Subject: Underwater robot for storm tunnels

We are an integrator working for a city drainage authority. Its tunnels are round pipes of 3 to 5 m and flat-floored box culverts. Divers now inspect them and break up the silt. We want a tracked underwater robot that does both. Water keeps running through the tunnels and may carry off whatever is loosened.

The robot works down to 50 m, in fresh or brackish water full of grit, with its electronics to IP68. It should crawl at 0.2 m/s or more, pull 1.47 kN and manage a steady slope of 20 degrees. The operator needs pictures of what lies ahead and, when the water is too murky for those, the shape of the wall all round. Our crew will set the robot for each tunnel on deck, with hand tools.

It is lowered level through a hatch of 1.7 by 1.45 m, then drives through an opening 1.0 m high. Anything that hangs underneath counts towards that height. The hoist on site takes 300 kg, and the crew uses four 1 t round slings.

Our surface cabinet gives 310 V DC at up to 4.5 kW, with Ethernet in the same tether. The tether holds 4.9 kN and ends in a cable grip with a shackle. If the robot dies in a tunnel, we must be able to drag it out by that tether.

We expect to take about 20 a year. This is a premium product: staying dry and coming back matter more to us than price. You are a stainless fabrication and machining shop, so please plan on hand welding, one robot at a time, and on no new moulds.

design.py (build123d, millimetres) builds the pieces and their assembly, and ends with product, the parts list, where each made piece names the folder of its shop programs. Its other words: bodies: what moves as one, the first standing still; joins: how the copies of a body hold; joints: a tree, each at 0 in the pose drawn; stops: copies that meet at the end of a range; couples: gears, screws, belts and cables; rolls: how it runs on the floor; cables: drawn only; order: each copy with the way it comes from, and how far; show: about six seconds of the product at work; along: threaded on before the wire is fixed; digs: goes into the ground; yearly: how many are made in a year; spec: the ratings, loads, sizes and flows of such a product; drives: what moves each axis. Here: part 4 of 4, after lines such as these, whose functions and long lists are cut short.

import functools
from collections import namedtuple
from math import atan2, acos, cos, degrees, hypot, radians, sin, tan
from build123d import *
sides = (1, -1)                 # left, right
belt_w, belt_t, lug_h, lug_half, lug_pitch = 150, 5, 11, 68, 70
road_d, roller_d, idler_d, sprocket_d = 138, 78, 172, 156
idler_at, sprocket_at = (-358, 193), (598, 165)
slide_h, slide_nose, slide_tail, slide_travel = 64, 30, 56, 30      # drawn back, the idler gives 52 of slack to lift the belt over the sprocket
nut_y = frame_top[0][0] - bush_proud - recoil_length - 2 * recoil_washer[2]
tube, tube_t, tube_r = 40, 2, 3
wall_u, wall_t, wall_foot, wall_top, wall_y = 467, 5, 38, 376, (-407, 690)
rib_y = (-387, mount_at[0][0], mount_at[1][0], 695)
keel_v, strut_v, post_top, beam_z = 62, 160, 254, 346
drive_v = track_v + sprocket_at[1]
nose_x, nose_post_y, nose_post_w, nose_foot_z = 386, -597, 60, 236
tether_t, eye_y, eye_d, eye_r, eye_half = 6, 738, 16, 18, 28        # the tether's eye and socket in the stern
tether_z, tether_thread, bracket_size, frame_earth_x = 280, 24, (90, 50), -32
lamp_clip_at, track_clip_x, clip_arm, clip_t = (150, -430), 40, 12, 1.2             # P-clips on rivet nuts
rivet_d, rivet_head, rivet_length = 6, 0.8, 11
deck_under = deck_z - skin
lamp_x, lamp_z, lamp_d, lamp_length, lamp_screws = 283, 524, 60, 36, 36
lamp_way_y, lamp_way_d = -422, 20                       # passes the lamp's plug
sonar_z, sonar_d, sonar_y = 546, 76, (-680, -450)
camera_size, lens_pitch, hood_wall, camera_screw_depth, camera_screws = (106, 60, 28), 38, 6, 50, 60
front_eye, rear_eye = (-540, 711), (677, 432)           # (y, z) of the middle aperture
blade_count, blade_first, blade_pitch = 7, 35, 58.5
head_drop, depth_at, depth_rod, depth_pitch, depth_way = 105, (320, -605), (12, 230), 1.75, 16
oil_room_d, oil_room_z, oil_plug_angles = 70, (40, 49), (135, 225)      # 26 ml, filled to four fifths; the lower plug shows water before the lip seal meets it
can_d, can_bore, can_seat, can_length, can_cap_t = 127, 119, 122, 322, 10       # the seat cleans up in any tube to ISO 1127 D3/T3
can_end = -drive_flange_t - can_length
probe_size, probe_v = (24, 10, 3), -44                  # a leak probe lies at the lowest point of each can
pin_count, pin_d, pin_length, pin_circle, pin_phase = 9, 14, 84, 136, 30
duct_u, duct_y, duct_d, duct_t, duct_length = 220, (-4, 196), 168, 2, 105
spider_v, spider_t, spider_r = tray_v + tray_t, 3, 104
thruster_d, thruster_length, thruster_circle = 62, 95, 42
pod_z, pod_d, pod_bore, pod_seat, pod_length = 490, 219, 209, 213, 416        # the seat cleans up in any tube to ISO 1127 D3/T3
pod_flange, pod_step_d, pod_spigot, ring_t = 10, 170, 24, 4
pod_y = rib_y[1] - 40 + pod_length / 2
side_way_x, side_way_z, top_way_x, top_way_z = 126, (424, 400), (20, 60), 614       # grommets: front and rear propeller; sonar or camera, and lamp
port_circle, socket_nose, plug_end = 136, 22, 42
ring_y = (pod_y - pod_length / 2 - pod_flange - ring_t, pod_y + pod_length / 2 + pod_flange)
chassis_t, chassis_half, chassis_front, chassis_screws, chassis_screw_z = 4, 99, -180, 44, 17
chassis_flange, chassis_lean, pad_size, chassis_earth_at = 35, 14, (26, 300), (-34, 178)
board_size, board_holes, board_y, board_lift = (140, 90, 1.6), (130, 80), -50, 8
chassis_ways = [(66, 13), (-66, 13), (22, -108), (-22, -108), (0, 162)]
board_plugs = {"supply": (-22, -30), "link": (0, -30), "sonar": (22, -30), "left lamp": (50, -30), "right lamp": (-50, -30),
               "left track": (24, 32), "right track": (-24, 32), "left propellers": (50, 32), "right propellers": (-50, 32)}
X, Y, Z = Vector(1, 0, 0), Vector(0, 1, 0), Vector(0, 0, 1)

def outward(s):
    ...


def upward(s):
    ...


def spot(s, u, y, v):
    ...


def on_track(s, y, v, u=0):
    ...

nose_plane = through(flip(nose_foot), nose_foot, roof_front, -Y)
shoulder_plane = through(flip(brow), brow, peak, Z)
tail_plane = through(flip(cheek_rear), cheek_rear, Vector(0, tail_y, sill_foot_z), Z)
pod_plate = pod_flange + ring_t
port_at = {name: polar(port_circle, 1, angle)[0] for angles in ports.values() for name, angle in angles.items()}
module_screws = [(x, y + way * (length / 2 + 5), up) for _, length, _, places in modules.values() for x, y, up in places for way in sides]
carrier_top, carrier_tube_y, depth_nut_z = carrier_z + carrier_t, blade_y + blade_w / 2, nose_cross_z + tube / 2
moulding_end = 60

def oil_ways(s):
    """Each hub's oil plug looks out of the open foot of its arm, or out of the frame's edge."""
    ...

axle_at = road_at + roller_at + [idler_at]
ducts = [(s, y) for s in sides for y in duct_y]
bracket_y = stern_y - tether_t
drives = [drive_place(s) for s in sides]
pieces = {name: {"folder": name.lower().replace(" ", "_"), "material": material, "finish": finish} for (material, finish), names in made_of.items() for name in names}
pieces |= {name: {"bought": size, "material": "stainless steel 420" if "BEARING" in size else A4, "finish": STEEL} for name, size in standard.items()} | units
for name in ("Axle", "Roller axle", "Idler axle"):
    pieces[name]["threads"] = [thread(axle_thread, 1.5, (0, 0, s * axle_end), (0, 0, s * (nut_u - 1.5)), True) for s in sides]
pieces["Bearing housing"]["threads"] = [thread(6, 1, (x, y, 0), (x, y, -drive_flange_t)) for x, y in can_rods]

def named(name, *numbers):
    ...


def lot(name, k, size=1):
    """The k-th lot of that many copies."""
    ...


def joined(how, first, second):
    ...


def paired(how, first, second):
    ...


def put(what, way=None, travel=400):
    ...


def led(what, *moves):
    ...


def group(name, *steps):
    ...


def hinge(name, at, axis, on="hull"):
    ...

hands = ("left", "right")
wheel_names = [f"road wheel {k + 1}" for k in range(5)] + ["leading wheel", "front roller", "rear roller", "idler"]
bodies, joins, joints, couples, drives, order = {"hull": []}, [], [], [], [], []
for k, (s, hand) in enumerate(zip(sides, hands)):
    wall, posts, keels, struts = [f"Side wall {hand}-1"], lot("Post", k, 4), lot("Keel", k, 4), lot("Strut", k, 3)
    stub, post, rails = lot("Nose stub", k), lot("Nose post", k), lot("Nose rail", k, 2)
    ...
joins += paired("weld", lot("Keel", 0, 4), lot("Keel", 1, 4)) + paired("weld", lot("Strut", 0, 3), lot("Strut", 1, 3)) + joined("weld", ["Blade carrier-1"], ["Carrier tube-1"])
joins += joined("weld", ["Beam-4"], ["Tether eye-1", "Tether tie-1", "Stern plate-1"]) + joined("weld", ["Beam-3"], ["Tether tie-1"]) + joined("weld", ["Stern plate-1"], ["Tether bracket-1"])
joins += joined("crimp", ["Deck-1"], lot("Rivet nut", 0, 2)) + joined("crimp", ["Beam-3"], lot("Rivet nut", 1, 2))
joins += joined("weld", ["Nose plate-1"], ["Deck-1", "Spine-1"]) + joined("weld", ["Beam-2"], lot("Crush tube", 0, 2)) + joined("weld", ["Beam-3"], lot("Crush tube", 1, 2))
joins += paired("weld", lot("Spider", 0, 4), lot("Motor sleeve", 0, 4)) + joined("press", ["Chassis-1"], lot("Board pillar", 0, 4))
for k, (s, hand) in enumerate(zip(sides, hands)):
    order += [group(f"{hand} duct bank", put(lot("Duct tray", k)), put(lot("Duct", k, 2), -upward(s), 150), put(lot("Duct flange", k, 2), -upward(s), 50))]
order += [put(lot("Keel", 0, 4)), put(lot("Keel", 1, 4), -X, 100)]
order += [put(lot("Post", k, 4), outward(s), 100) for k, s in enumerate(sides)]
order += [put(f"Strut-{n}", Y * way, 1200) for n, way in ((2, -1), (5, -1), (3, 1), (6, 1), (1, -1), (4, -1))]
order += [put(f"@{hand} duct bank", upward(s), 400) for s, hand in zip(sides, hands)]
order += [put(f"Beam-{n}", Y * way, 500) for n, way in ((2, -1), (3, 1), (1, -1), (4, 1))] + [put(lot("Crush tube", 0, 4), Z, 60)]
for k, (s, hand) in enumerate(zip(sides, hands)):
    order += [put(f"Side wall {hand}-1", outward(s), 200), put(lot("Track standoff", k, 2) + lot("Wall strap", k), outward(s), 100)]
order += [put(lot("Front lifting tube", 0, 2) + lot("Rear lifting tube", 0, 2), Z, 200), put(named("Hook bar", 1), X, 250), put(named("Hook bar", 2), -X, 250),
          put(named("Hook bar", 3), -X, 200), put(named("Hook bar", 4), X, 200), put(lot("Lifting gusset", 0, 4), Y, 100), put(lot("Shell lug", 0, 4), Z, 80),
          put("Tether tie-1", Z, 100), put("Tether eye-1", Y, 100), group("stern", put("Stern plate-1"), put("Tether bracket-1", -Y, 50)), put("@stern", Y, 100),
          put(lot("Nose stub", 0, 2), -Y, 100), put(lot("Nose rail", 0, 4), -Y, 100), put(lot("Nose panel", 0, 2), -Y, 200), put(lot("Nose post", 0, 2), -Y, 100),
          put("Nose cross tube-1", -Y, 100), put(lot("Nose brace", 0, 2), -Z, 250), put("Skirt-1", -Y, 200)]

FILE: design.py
# ---- track units and their drives
for k, (s, hand) in enumerate(zip(sides, hands)):
    out, axis, belt = outward(s), outward(s) * s, f"Belt {hand}-1"
    track, rotor, tensioner, adjuster = f"{hand} track", f"{hand} motor", f"{hand} tensioner", f"{hand} tension nut"
    one = lambda name: lot(name, k)[0]
    plates, arms, hubs = lot("Track plate", k, 2), lot("Front wheel arm", k) + lot("Wheel arm", k, 4), lot("Wheel hub", k, 5) + lot("Roller hub", k, 3)
    covers = [one("Front cover"), one("Middle cover"), one("Rear cover"), *lot("Notch cover", k, 3)]
    joins += joined("weld", plates, arms + covers + hubs[5:] + lot("Frame spacer", k, 2)) + paired("weld", arms, hubs) + joined("weld", covers[:1], [one("Guide bush"), one("Nut keeper")])
    joins += joined("weld", lot("Bush carrier", k), [*plates, one("Guide bush")]) + joined("weld", lot("Idler slide", k), lot("Tension rod", k))
    joins += joined("weld", lot("Idler guide", k), [*plates, arms[0], covers[0]])
    joins += paired("press", lot("Frame spacer", k, 2), lot("Bolt cap", k, 2))

    bodies[tensioner] = [one("Idler slide"), one("Tension rod")]
    bodies[adjuster] = [one("Tension nut")]
    # The idler also goes 10 forward, to take up a belt that has stretched, and gives 8 with its nut against the disc springs; only the setting of a new belt is listed
    joints += [{"name": tensioner, "type": "slide", "on": "hull", "moves": tensioner, "at": list(on_track(s, *idler_at)), "axis": [0, 1, 0], "range": [0, slide_travel]},
               hinge(adjuster, on_track(s, nut_y, idler_at[1]), -Y) | {"range": [0, 360 * slide_travel / 2], "holds_by": [one("Tension nut"), one("Tension rod")]}]
    couples += [{"follows": tensioner, "drive": adjuster, "ratio": 2 / 360, "between": [one("Tension rod"), one("Tension nut")]}]

    wheels = lot("Road wheel", k, 10) + lot("Roller", k, 6) + lot("Idler", k, 2)
    axles, oil_plugs = lot("Axle", k, 5) + lot("Roller axle", k, 3) + lot("Idler axle", k), lot("Oil plug", k, 9)
    inner, outer, seals = (lot(f"Wheel {name}", k, 10) + lot(f"Roller {name}", k, 6) + lot(f"Idler {name}", k, 2) for name in ("bearing inner", "bearing outer", "seal"))
    cords, sleeves, nuts = lot("Axle O-ring", k, 16) + lot("Idler O-ring", k, 2), lot("Wheel sleeve", k, 16) + lot("Idler sleeve", k, 2), lot("Wheel nut", k, 18)
    for j, (name, at, seat) in enumerate(zip(wheel_names, axle_at, hubs + [one("Idler slide")])):
        two, body = slice(2 * j, 2 * j + 2), f"{hand} {name}"
        bodies[body] = [axles[j], *wheels[two], *inner[two], *cords[two], *sleeves[two], *nuts[two]]
        joins += joined("press", [axles[j]], inner[two]) + joined("press", [seat], seals[two])
        joints.append(hinge(body, on_track(s, *at), axis, tensioner if name == "idler" else "hull"))
        couples.append({"follows": body, "drive": track, "between": [wheels[2 * j], one("Sprocket")], "belt": belt})
    bodies[tensioner] += outer[16:] + seals[16:] + oil_plugs[8:]

    pins, races, cups = lot("Sprocket pin", k, pin_count), lot("Drive bearing inner", k, 2), lot("Drive bearing outer", k, 2)
    bodies[track] = [*map(one, ("Sprocket", "Drive shaft", "Sprocket key", "Reducer key", "Hub cap", "Shaft screw", "Reducer output", "Face seal head")), *pins, *races, *lot("Hub screw", k, 6)]
    bodies[rotor] = [one("Motor rotor"), one("Reducer input")]
    joins += joined("press", [one("Sprocket")], pins) + joined("press", [one("Drive shaft")], [*races, one("Face seal head")])
    joins += joined("press", [one("Bearing housing")], [one("Lip seal"), one("Face seal seat")]) + joined("glue", [one("Can cap")], [one("Leak probe")])
    joints += [hinge(track, on_track(s, *sprocket_at), axis), hinge(rotor, on_track(s, *sprocket_at), axis)]
    couples += [{"follows": rotor, "drive": track, "ratio": 100, "between": [one("Reducer input"), one("Reducer output")], "unit": True}]
    drives += [{"joint": track, "by": [one("Motor stator"), one("Motor rotor")], "rated": 110, "peak": 200, "speed": 180, "brake": True}]

    washers, rings, key_way = lot("Recoil washer", k, 2), lot("Can O-ring", k, 4), Y * cos(radians(pin_phase)) + upward(s) * sin(radians(pin_phase))
    order += [group(f"{hand} idler slide", put(one("Idler slide")), put(one("Tension rod"), Y, 60)),
              group(f"{hand} track unit", put(plates[0]), put(arms + lot("Frame spacer", k, 2) + lot("Bush carrier", k), axis, 100), put(covers, axis, 100), put(one("Guide bush"), -Y, 200), put(one("Nut keeper"), -Y, 200),
                    put(one("Idler guide"), -Y, 200), put(hubs, axis, 100), put(plates[1], axis, 50),
                    *[put(piece, out, 80) for piece in (washers[1], one("Recoil spring"), washers[0], one("Tension nut"))],
                    put(f"@{hand} idler slide", -Y, 200), put(inner[1::2] + outer[1::2], -out, 60), put(axles, out, 160), put(inner[::2] + outer[::2], out, 80),
                    *[put(part[j::2], out * way, 80) for part in (seals, cords, sleeves) for j, way in enumerate(sides)],
                    *[put(plug, way, 60) for plug, way in zip(oil_plugs, oil_ways(s))], put(wheels[1::2], -out, 80), put(nuts[1::2], -out, 80)),
              group(f"{hand} shaft", put(one("Drive shaft")), put([races[0], cups[0]], out, 130), put(one("Bearing spacer"), -out, 110), put([races[1], cups[1]], -out, 90), put(one("Reducer key"), key_way, 40)),
              group(f"{hand} can cap", put(one("Can cap")), put([*rings[2:], one("Leak probe")], out, 40), put([one("Penetrator"), one("Vent plug")], -out, 40)),
              group(f"{hand} drive", put(one("Bearing housing")), put(one("Lip seal"), out, 100), put(f"@{hand} shaft", -out, 200), put([one("Face seal seat"), one("Face seal head")], out, 120),
                    *[put(plug, Y.rotate(Axis((0, 0, 0), out), angle), 30) for plug, angle in zip(lot("Oil plug", len(axle_at) + k, 2), oil_plug_angles)],
                    put([*map(one, ("Reducer case", "Reducer output", "Reducer input"))], -out, 80), put(lot("Reducer screw", k, 4), -out, 160),
                    put([one("Motor stator"), one("Motor rotor")], -out, 80), put(lot("Motor screw", k, 4), -out, 180), put(rings[:2], -out, 320),
                    put(one("Motor can"), -out, 350), put(f"@{hand} can cap", -out, 60), put(lot("Can rod", k, 4), out, 500), put(lot("Can nut", k, 4), -out, 50)),
              led(f"@{hand} drive", -out * 128, -Y * 165, -Z * 400), put(lot("Drive screw", k, 4), out, 160), led(one("Sprocket key"), key_way * 6, out * 80),
              group(f"{hand} sprocket", put(one("Sprocket")), put(pins, out, 100)),
              put(f"@{hand} sprocket", out, 100), put(one("Hub cap"), out, 50), put([one("Shaft screw"), *lot("Hub screw", k, 6)], out, 60),
              put(f"@{hand} track unit", out, 200), put(lot("Track bolt", k, 2), out, 160), put(lot("Bolt cap", k, 2), out, 60),
              {"put": [belt], "in_place": "wound"},     # with the outer wheels off and the idler drawn back, the endless belt is worked on from the side
              put(wheels[::2], out, 80), put(nuts[::2], out, 80)]

# ---- propeller units: the front pair blows the sliced bed apart; the rear pair sucks it up and throws it astern, where the pipe's own flow carries it off
propellers = [f"{hand} {end} propeller" for hand in hands for end in ("front", "rear")]
for k, ((s, y), name) in enumerate(zip(ducts, propellers)):
    up, motor = upward(s), [f"Thruster motor-{k + 1}", f"Thruster rotor-{k + 1}"]
    bodies[name] = [motor[1], *lot("Propeller", k), *lot("Propeller nut", k)]
    joints.append(hinge(name, spot(s, duct_u, y, spider_v), up))
    drives.append({"joint": name, "by": motor, "rated": 2.2, "peak": 4, "speed": 12000, "brake": False})
    order += [group(name + " unit", put(lot("Spider", k)), put(lot("Motor sleeve", k), up, 30), put(motor, up, 160), put(lot("Thruster screw", k, 3), -up, 90),
                    put(lot("Propeller", k), -up, 70), put(lot("Propeller nut", k), -up, 40)),
              put(f"@{name} unit", up, 500), put(lot("Spider screw", k, 3), up, 500), put(lot("Screen", k), -up, 100), put(lot("Screen screw", k, 3), -up, 100)]
for k, s in enumerate(sides):
    order += [put(lot("Duct hood", k), upward(s), 400), put(lot("Duct hood screw", k, 4), upward(s), 400)]

# ---- electronics housing
grommets = lot("Chassis grommet", 0, len(chassis_ways))
joins += joined("press", ["Chassis-1"], grommets) + joined("glue", ["Chassis-1"], lot("Gap pad", 0, 2))
joins += joined("press", ["Pod saddle-1"], lot("Saddle grommet", 0, 4)) + joined("press", ["Pod saddle-2"], named("Saddle grommet", *range(5, 13))) + joined("press", ["Pod cap-1"], ["Pod dowel-1"])
tops = named("Track controller", 1, 2) + ["Network switch-1"]
unders = lot("Propeller controller", 0, 4) + ["Converter-1", "Fuse block-1"]
module_screws_on = lambda face: [f"Module screw-{n + 1}" for n, (_, _, up) in enumerate(module_screws) if up == face]
order += [group("chassis", put("Chassis-1"), put(lot("Board pillar", 0, 4), -Z, 30), put(grommets, Z, 30), put(unders, -Z, 50), put(module_screws_on(-1), -Z, 50),
                put("Earth lug-1", -Z, 50), put("Earth screw-1", -Z, 50), put("Gap pad-1", X, 30), put("Gap pad-2", -X, 30)),
          group("lid", put("Pod lid-1"), put(lot("Pod O-ring", 0, 2), Y, 40)),
          group("pod", put("Pod cap-1"), put("Pod dowel-1", Y, 30), put(lot("Pod O-ring", 1, 2), -Y, 40), put("Earth lug-3", Y, 40), put("Earth screw-3", Y, 40),
                put("Supply socket-1", Y, 40), put(lot("Bulkhead socket", 0, 6), Y, 40), put(lot("Signal socket", 0, 5), Y, 40), put("@chassis", -Y, 60), put(lot("Chassis screw", 0, 2), -Y, 420),
                put(tops + ["Main board-1"], Z, 130), put(module_screws_on(1) + lot("Board screw", 0, 4), Z, 130), put("Pod tube-1", -Y, 440), put("@lid", -Y, 60), put("Vent plug-3", -Y, 40),
                put("Pod saddle-1", -Y, 120), put("Pod saddle-2", Y, 60), put(lot("Pod rod", 0, 4), -Y, 500), put(lot("Pod nut", 0, 4), -Y, 40), put(lot("Pod nut", 1, 4), Y, 90),
                put(lot("Saddle grommet", 0, 12), -Y, 30)),
          put("@pod", Z, 300), put(lot("Saddle bolt", 0, 4), Z, 320), *[led(lot("Saddle nut", k, 2), -Z * 25, Y * way * 60, -Z * 320) for k, way in enumerate((-1, 1))],
          put("Earth lug-2", -Y, 40), put("Earth screw-2", -Y, 40), put(["Tether socket-1", "Socket moulding-1"], -Y, 120), put("Socket nut-1", Y, 60),
          put(["Supply plug-1", *lot("Lead plug", 0, 6)], Y, 60), put(lot("Rivet nut", 1, 2), Y, 40), put(lot("Track lead clip", 0, 2), Y, 40), put(lot("Clip screw", 1, 2), Y, 40)]
for k, s in enumerate(sides):
    order += [led(lot("Duct spout", k), Y * 46, -upward(s) * 400), led(lot("Spout screw", k, 2), -Y * 500, -Z * 400)]

# ---- blade head
blade_sets = [(k * blade_count + j, f"Blade {letter}-{k + 1}") for k in (0, 1) for j, letter in enumerate("ABCDEFG")]
for n, blade in blade_sets:
    inward = -X if n < blade_count else X
    order += [group(f"blade set {n + 1}", put(lot("Blade block", n)), put(blade, inward, 40), put(lot("Blade screw", n, 2), inward, 120))]
order += [group("blade head", put("Blade carrier-1"), put(lot("Head leg", 0, 2), Z, 50), put("Carrier tube-1", Z, 260), put(lot("Depth rod", 0, 2), Z, 50), put(lot("Hanger", 0, 2), -Y, 50), put("Bumper-1", -Y, 60),
                put(lot("Post bush", 0, 2), Z, 220), put(lot("Leg shoe", 0, 2), Z, 40), put(lot("Shoe screw", 0, 2), Y, 30),
                *[step for n, _ in blade_sets for step in (put(f"@blade set {n + 1}", -Z, 220), put(lot("Block screw", n, 2), -Z, 220))]),
          put("@blade head", -Z, 300), put(lot("Bush screw", 0, 2), Y, 30), put(lot("Depth nut", 0, 2), Z, 170), put(lot("Lock nut", 0, 2), Z, 140), put(lot("Stop nut", 0, 2), Z, 40)]
bodies["blade head"] = ["Blade carrier-1", "Carrier tube-1", "Bumper-1", *[copy for name in ("Head leg", "Leg shoe", "Shoe screw", "Depth rod", "Stop nut", "Hanger") for copy in lot(name, 0, 2)],
                        *[blade for _, blade in blade_sets], *lot("Blade block", 0, 2 * blade_count), *lot("Blade screw", 0, 4 * blade_count), *lot("Block screw", 0, 4 * blade_count)]
# It is set for the pipe from the side, with the robot standing on the deck and the head resting on its toes. The head then sinks to its nuts as the robot is hoisted,
# and rises again on any flat floor, so that the belts keep their footing.
depth_turn, depth_nuts = 360 * head_drop / depth_pitch, [f"{hand} depth nut" for hand in hands]
joints.append({"name": "blade head", "type": "slide", "on": "hull", "moves": "blade head", "at": [0, nose_post_y, nose_foot_z], "axis": [0, 0, -1], "range": [0, head_drop],
               "after": dict.fromkeys(depth_nuts, depth_turn), "holds_by": ["Depth nut-1", "Nose cross tube-1"]})
stops = [{"joint": "blade head", "at": 0, "between": ["Carrier tube-1", "Post bush-1"]}, {"joint": "blade head", "at": head_drop, "between": ["Depth nut-1", "Nose cross tube-1"]}]
for k, (s, name) in enumerate(zip(sides, depth_nuts)):
    bodies[name] = lot("Depth nut", k) + lot("Lock nut", k)
    joints.append({"name": name, "type": "screw", "on": "blade head", "moves": name, "at": [s * depth_at[0], depth_at[1], depth_nut_z], "axis": [0, 0, 1], "pitch": depth_pitch, "range": [0, depth_turn]})
    stops.append({"joint": name, "at": depth_turn, "between": lot("Lock nut", k) + lot("Stop nut", k)})

# ---- shell
bodies["sonar"] = ["Sonar head-1"]
joins += joined("press", ["Deck-1"], lot("Deck grommet", 0, 2))
joints.append(hinge("sonar", (0, sonar_y[0], sonar_z), -Y))
drives.append({"joint": "sonar", "by": ["Sonar body-1", "Sonar head-1"], "rated": 0.1, "peak": 0.15, "speed": 90, "brake": False})
for k, hand in enumerate(hands):
    order += [group(f"{hand} shoulder", put(f"Shoulder {hand}-1"), put(lot("Front collar", k), -Z, 40), put(f"Shell tab-{k + 1}", -shoulder_plane.z_dir, 40)),
              group(f"{hand} lamp bracket", put(lot("Lamp bracket", k)), put(lot("Lamp", k) + lot("Lamp lens", k), -Y, 30), put(lot("Lamp screw", k, 2), Y, 30)),
              group(f"{hand} lamp", put(f"Lamp bay {hand}-1"), put(f"@{hand} lamp bracket", Y, 60), put(lot("Bracket screw", k, 2), Y, 30))]
for k, (end, way) in enumerate((("Front", Y), ("Rear", -Y))):
    order += [group(f"{end.lower()} camera", put(f"{end} hood-1"), put(lot("Camera", k), way, 170), put(lot("Camera screw", k, 2), -Z, 40))]
order += [group("spine", put("Spine-1"), put(lot("Rear collar", 0, 2), -Z, 40), put(lot("Shell tab", 1, 2), -tail_plane.z_dir, 40)),
          group("shell", put("Deck-1"), put("Sill left-1", Y, 60), put("Sill right-1", Y, 60), put("Nose plate-1", Z, 50), put("Flank-1", Z, 350), put("Flank-2", Z, 350), put("@spine", Z, 400),
                put("@left shoulder", X + Z, 300), put("@right shoulder", Z - X, 300), put(["Cheek left-1"], X, 200), put(["Cheek right-1"], -X, 200),
                put("Quarter panel-1", X + Z, 300), put("Quarter panel-2", Z - X, 300),
                put(lot("Roof stud", 0, 3), Z, 40), put(lot("Stud screw", 0, 3), -Z, 420), put("@left lamp", -Y, 320), put("@right lamp", -Y, 320), put(lot("Bay screw", 0, 4) + lot("Deck grommet", 0, 2), -Z, 100),
                put(lot("Rivet nut", 0, 2), -Z, 100), put(lot("Lamp lead clip", 0, 2), -Z, 100), put(lot("Clip screw", 0, 2), -Z, 100), put(lot("Deck cap", 0, 2), Z, 320), put(lot("Deck cap screw", 0, 2), -Z, 100), put("Sonar guard-1", -Y, 240), led(lot("Guard screw", 0, 4), -nose_plane.z_dir * 20, Y * 300, -Z * 200),
                put("@front camera", -Y, 300), put("@rear camera", Z, 400), put(named("Hood screw", 1, 2), -nose_plane.z_dir, 600), put(named("Hood screw", 3, 4), -tail_plane.z_dir, 100),
                led(lot("Sonar saddle", 0, 2), Y * 200, -Z * 200), put(["Sonar body-1", "Sonar head-1"], -Y, 320),
                led(lot("Sonar clamp", 0, 2), Y * 200, -Z * 260), put(lot("Clamp screw", 0, 4), -Z, 200)),
          # The shell's five leads are long enough to be plugged in while it hangs 400 above its place.
          put(lot("Signal plug", 0, 5), Y, 60), put("@shell", Z, 400),
          *[put(lot(name, k, 2), plane.z_dir, 80) for name in ("Shell washer", "Shell screw") for k, plane in enumerate((shoulder_plane, tail_plane))]]


# ---- cables
def lead(d, *points, finish="black rubber"):
    """A cable's runs; None parts two of them at a plug and its socket."""
    runs = [[]]
    for point in points:
        runs.append([]) if point is None else runs[-1].append(["hull", list(Vector(point[0])), list(Vector(point[1]).normalized())])
    return [{"d": d, "finish": finish, "through": run} for run in runs]


def inside(x, y, z):
    """A point in the housing, from the middle of the chassis's top."""
    return Vector(x, pod_y + y, pod_z + z)


def plug(name):
    """A lead comes down onto its plug on the main board."""
    x, y = board_plugs[name]
    return [(inside(x, board_y + y, 26), -Z), (inside(x, board_y + y, board_lift + board_size[2]), -Z)]


def port(name, way):
    """By a socket and plug of the rear cap, outward (1) or inward (-1)."""
    x, z = port_at[name]
    inner, outer = ((inside(x, pod_length / 2 + out, z), Y * way) for out in (0, pod_plate + plug_end))
    return [inner, None, outer][::way]


def over_pod(name, x):
    """Aft through both saddles' grommets, and round into its socket."""
    turn = Vector((x + port_at[name][0]) / 2, ring_y[1] + 72, (top_way_z + pod_z + port_at[name][1]) / 2)
    return [((x, ring_y[0] - 20, top_way_z), Y), ((x, ring_y[1] + 36, top_way_z), Y), (turn, -Z), *port(name, -1)]


EARTH = "green plastic"
leads = [
    lead(10, ((0, bracket_y - moulding_end, tether_z), -Y), ((24, 540, 296), Z * 0.3 + X * 0.2 - Y), ((36, 450, 350), Z - Y), ((22, 380, 416), Z * 0.4 - Y), *port("supply", -1), (inside(4, 133, -22), -Y)),
    lead(3, ((frame_earth_x - 14, bracket_y - 2.4, tether_z), -X), ((frame_earth_x - 36, bracket_y - 30, tether_z + 4), -Y), ((-40, 560, 320), Z * 0.5 - Y), ((-24, 470, 385), Z * 0.7 - Y), ((0, 330, 456), -Y),
         ((0, ring_y[1] + ring_t + 20, pod_z - 36), -Y), ((0, ring_y[1] + ring_t + 2.4, pod_z - 14), Z), finish=EARTH),
    lead(3, (inside(-16, 133, -20), Y), (inside(chassis_earth_at[0], chassis_earth_at[1] - 14, -chassis_t - 2.4), Y), finish=EARTH),
    lead(3, (inside(14, 133, -12), Y), (inside(8, 150, -18), Y - X * 0.5), (inside(0, 162, -8), Z), (inside(0, 162, 14), Z), (inside(0, 110, 48), -Y), (inside(-10, -100, 50), -Y), (inside(-14, -140, 18), -Z)),
    lead(6, ((0, front_eye[0] + hood_wall + camera_size[1], front_eye[1]), Y), ((-20, -420, 650), -Z), ((-55, -390, 480), -Z), ((-60, -330, 420), Y), ((-45, -265, 500), Z),
         *over_pod("front camera", -top_way_x[0]), (inside(-10, -110, 66), -Y), (inside(0, -150, 18), -Z)),
    lead(6, ((0, rear_eye[0] - hood_wall - camera_size[1], rear_eye[1]), -Y), ((-60, 540, 425), -X), ((-190, 540, 410), -X), ((-240, 470, 400), -Y), ((-180, 400, 415), X), ((-70, 400, 424), X),
         *port("rear camera", -1), (inside(0, 60, -70), -Y), (inside(22, -70, -56), -Y), (inside(22, -108, -16), Z), (inside(22, -108, 26), Z), (inside(18, -126, 48), -Y), (inside(14, -146, 18), -Z)),
    lead(6, ((0, sonar_y[1], sonar_z), Y), ((25, -395, 480), -Z), ((45, -335, 400), Y), ((35, -265, 500), Z), *over_pod("sonar", top_way_x[0]), (inside(22, -44, 58), -Y), *plug("sonar")),
    lead(4, (inside(0, 57, -15), -Y), (inside(0, 21, -15), -Y)),
    lead(3, (inside(-22, -37, -12), -Y), (inside(-22, -90, -16), -Y), (inside(-22, -108, 0), Z), (inside(-22, -108, 24), Z), (inside(-22, -93, 42), Y), *plug("supply")),
    lead(3, (inside(0, -130, 18), Z), (inside(0, -104, 42), Y), *plug("link"))]
for s, hand in zip(sides, hands):
    at = lambda x, y, z: Vector(s * x, y, z)
    motor_top = lambda y: [(spot(s, duct_u, y, spider_v + spider_t + thruster_length + lift), -upward(s)) for lift in (30, 0)]
    axis_at = lambda z: (spot(s, wall_u - wall_t + z, sprocket_at[0], drive_v), outward(s))
    by_saddle = lambda z: [(at(side_way_x, ring_y[1] + run, z), -Y) for run in (38, -10)]
    by_track_clip = [(at(track_clip_x, rib_y[2] + tube / 2 + rivet_head + 6, beam_z + run), -Z) for run in (30, -20)]
    by_lamp_clip = [(at(lamp_clip_at[0] + run, lamp_clip_at[1] + clip_arm, deck_under - rivet_head - 5), X * -s) for run in (15, -15)]
    # In the can the cores lie in a slack turn, so that they can be plugged to the motor before the cap goes on.
    in_can = lambda y, v, z, way: (axis_at(can_end + z)[0] + Y * y + upward(s) * v, way)
    slack = [in_can(0, -20, 14, -upward(s)), in_can(20, -42, 15, Y), in_can(44, -6, 16, upward(s)), in_can(0, 44, 18, -Y), in_can(-44, 0, 20, -upward(s)), in_can(-20, -22, 23, Y), in_can(0, -22, 40, outward(s))]
    leads += [
        lead(8, (inside(s * 54, 140, 24), Y), *port(f"{hand} track", 1), (at(52, 366, 470), -Z), *by_track_clip, (at(30, 430, 200), Y - Z), (at(24, 555, 130), Y), axis_at(can_end - can_cap_t - 26), axis_at(can_end - 4)),
        lead(4, axis_at(can_end - 4), *slack),
        lead(2, (axis_at(can_end - 4)[0] + Y * 4, outward(s)), in_can(5, -16, 6, -upward(s)), in_can(5, probe_v + probe_size[1] / 2, probe_size[2] / 2, -upward(s))),
        lead(7, (inside(s * 66, -110, -26), -Z), (inside(s * 68, -78, -52), Y), (inside(s * 70, 130, -46), Y), *port(f"{hand} front", 1),
             (at(98, 342, 448), X * s - Z * 0.8), *by_saddle(side_way_z[0]), (at(124, 60, 420), -Y), *motor_top(duct_y[0])),
        lead(7, (inside(s * 50, 130, -16), Y), *port(f"{hand} rear", 1), (at(88, 344, 420), X * s - Z * 0.5), *by_saddle(side_way_z[1]), *motor_top(duct_y[1])),
        lead(6, (at(lamp_x, lamp_way_y, lamp_z - lamp_d / 2), -Z), (at(lamp_x, lamp_way_y, 438), -Z), (at(250, lamp_way_y, 408), X * -s), *by_lamp_clip,
             (at(100, -370, 410), Y - Z * 0.4), (at(95, -300, 410), Y + Z * 0.6), (at(80, -255, 520), Z), *over_pod(f"{hand} lamp", s * top_way_x[1]), (inside(s * 50, -44, 54), -Y), *plug(f"{hand} lamp")),
        lead(4, (inside(s * 14, 57, -24), -Y), (inside(s * 42, 34, -30), X * s - Y * 0.6), (inside(s * 68, 12, -8), Z), (inside(s * 68, 12, 8), Z), (inside(s * 66, 30, 26), Y)),
        lead(4, (inside(s * 14, 110, -33), -Z), (inside(s * 36, 110, -54), X * s), (inside(s * 58, 110, -25), Z)),
        lead(4, (inside(s * 14, 75, -33), -Z), (inside(s * 24, 35, -56), -Y), (inside(s * 50, -50, -28), -Y + Z * 0.4), (inside(s * 50, -75, -18), -Y)),
        lead(3, (inside(s * 24, 30, 30), -Y), (inside(s * 24, 2, 42), -Y), *plug(f"{hand} track")),
        lead(3, (inside(s * 50, 60, -16), -Y), (inside(s * 56, 36, -19), -Y), (inside(s * 62, 14, -4), Z), (inside(s * 60, 12, 24), Z), (inside(s * 54, -4, 42), -Y), *plug(f"{hand} propellers")),
        lead(3, (inside(s * 74, 60, -21), -Y), (inside(s * 74, -75, -21), -Y))]


def advance(mm):
    """The robot's way forward, and the turn of the sprockets that lays so much belt."""
    return {"roll": mm, **{f"{hand} track": round(degrees(2 * mm / (sprocket_d + belt_t)), 1) for hand in hands}}


def stir(turns):
    return {name: 360 * turns * (1, -1)[k % 2] for k, name in enumerate(propellers)}


product = {
    "name": "Tracked underwater inspection and desilting robot",
    "yearly": 20,
    "pieces": pieces, "bodies": bodies, "joins": joins, "joints": joints, "stops": stops, "couples": couples, "drives": drives, "order": order,
    # Rails: 310 V DC, 15 A, from the surface by the tether socket and the supply plug to the fuse block; 24 V, 8 A, from the converter; 3.3 V, 0.5 A, made on the main board.
    # Track motors, brakes, encoders and leak probes: a track controller each, on one 8 mm lead; its limit is set to 1.7 A steady and 3 A for 2 s, which are the reducer's 110 and 200 N m.
    # Thrusters: a propeller controller each (5 A), held to 2,000 rpm by the main board, on a 7 mm lead. Cameras: power and Ethernet from the switch's current-limited ports, on 6 mm leads.
    # Lamps and sonar: a fused high-side switch each on the main board, on 6 mm leads; the sonar's RS-485 has a port of its own on the switch.
    # The controllers hang on the main board's RS-485 bus and enable line, which its watchdog drops when the link is lost, a leak probe is wet or the housing's humidity or pressure rises.
    # The stop button is on the surface case and opens the tether's contactor; the brakes then close. The stopped belts skid at 2.1 kN, so the tether can still drag the robot out.
    # Earth: the tether's earth core goes by the fuse block to the chassis's screw, and a strap bonds the pod's cap to the frame; the surface supply is isolated and has an insulation monitor.
    "cables": sum(leads, []),
    "rolls": {"along": [0, -1, 0], "wheels": []},
    "digs": [blade for _, blade in blade_sets],         # let down, the blades reach below the belts into the pipe's hollow
    "show": [{"move": {"sonar": 180}, "seconds": 2}, {"light": True, "seconds": 0.5},
             {"move": {"sonar": 450, **advance(500), **stir(6)}, "seconds": 3, "steady": True},
             {"move": {"sonar": 585, **advance(250), **stir(9)}, "seconds": 1.5, "steady": True}],
    # The 5 bar act from outside, at 50 m, not from inside; IP68 is that of the housing, the motor cans and the bought units, while shell and frame flood
    "spec": {"size": [None, 1480, 760], "grams": 245000, "volts": 310, "watts": 4500, "ip": 68,
             "loads": [*[{"on": "Tether eye-1", "newtons": 4900, "way": way, "at": [0, eye_y + eye_d / 2, beam_z]} for way in ([0, 1, 0], [0, 0.9, 0.4])],
                       {"on": "Bumper-1", "newtons": 1470, "way": [0, 1, 0]}, *[{"on": bar, "newtons": 2400, "way": [0, 0, 1]} for bar in lot("Hook bar", 0, 4)],
                       {"in": "Pod tube-1", "bar": 5}, {"in": "Motor can-1", "bar": 5}]}}
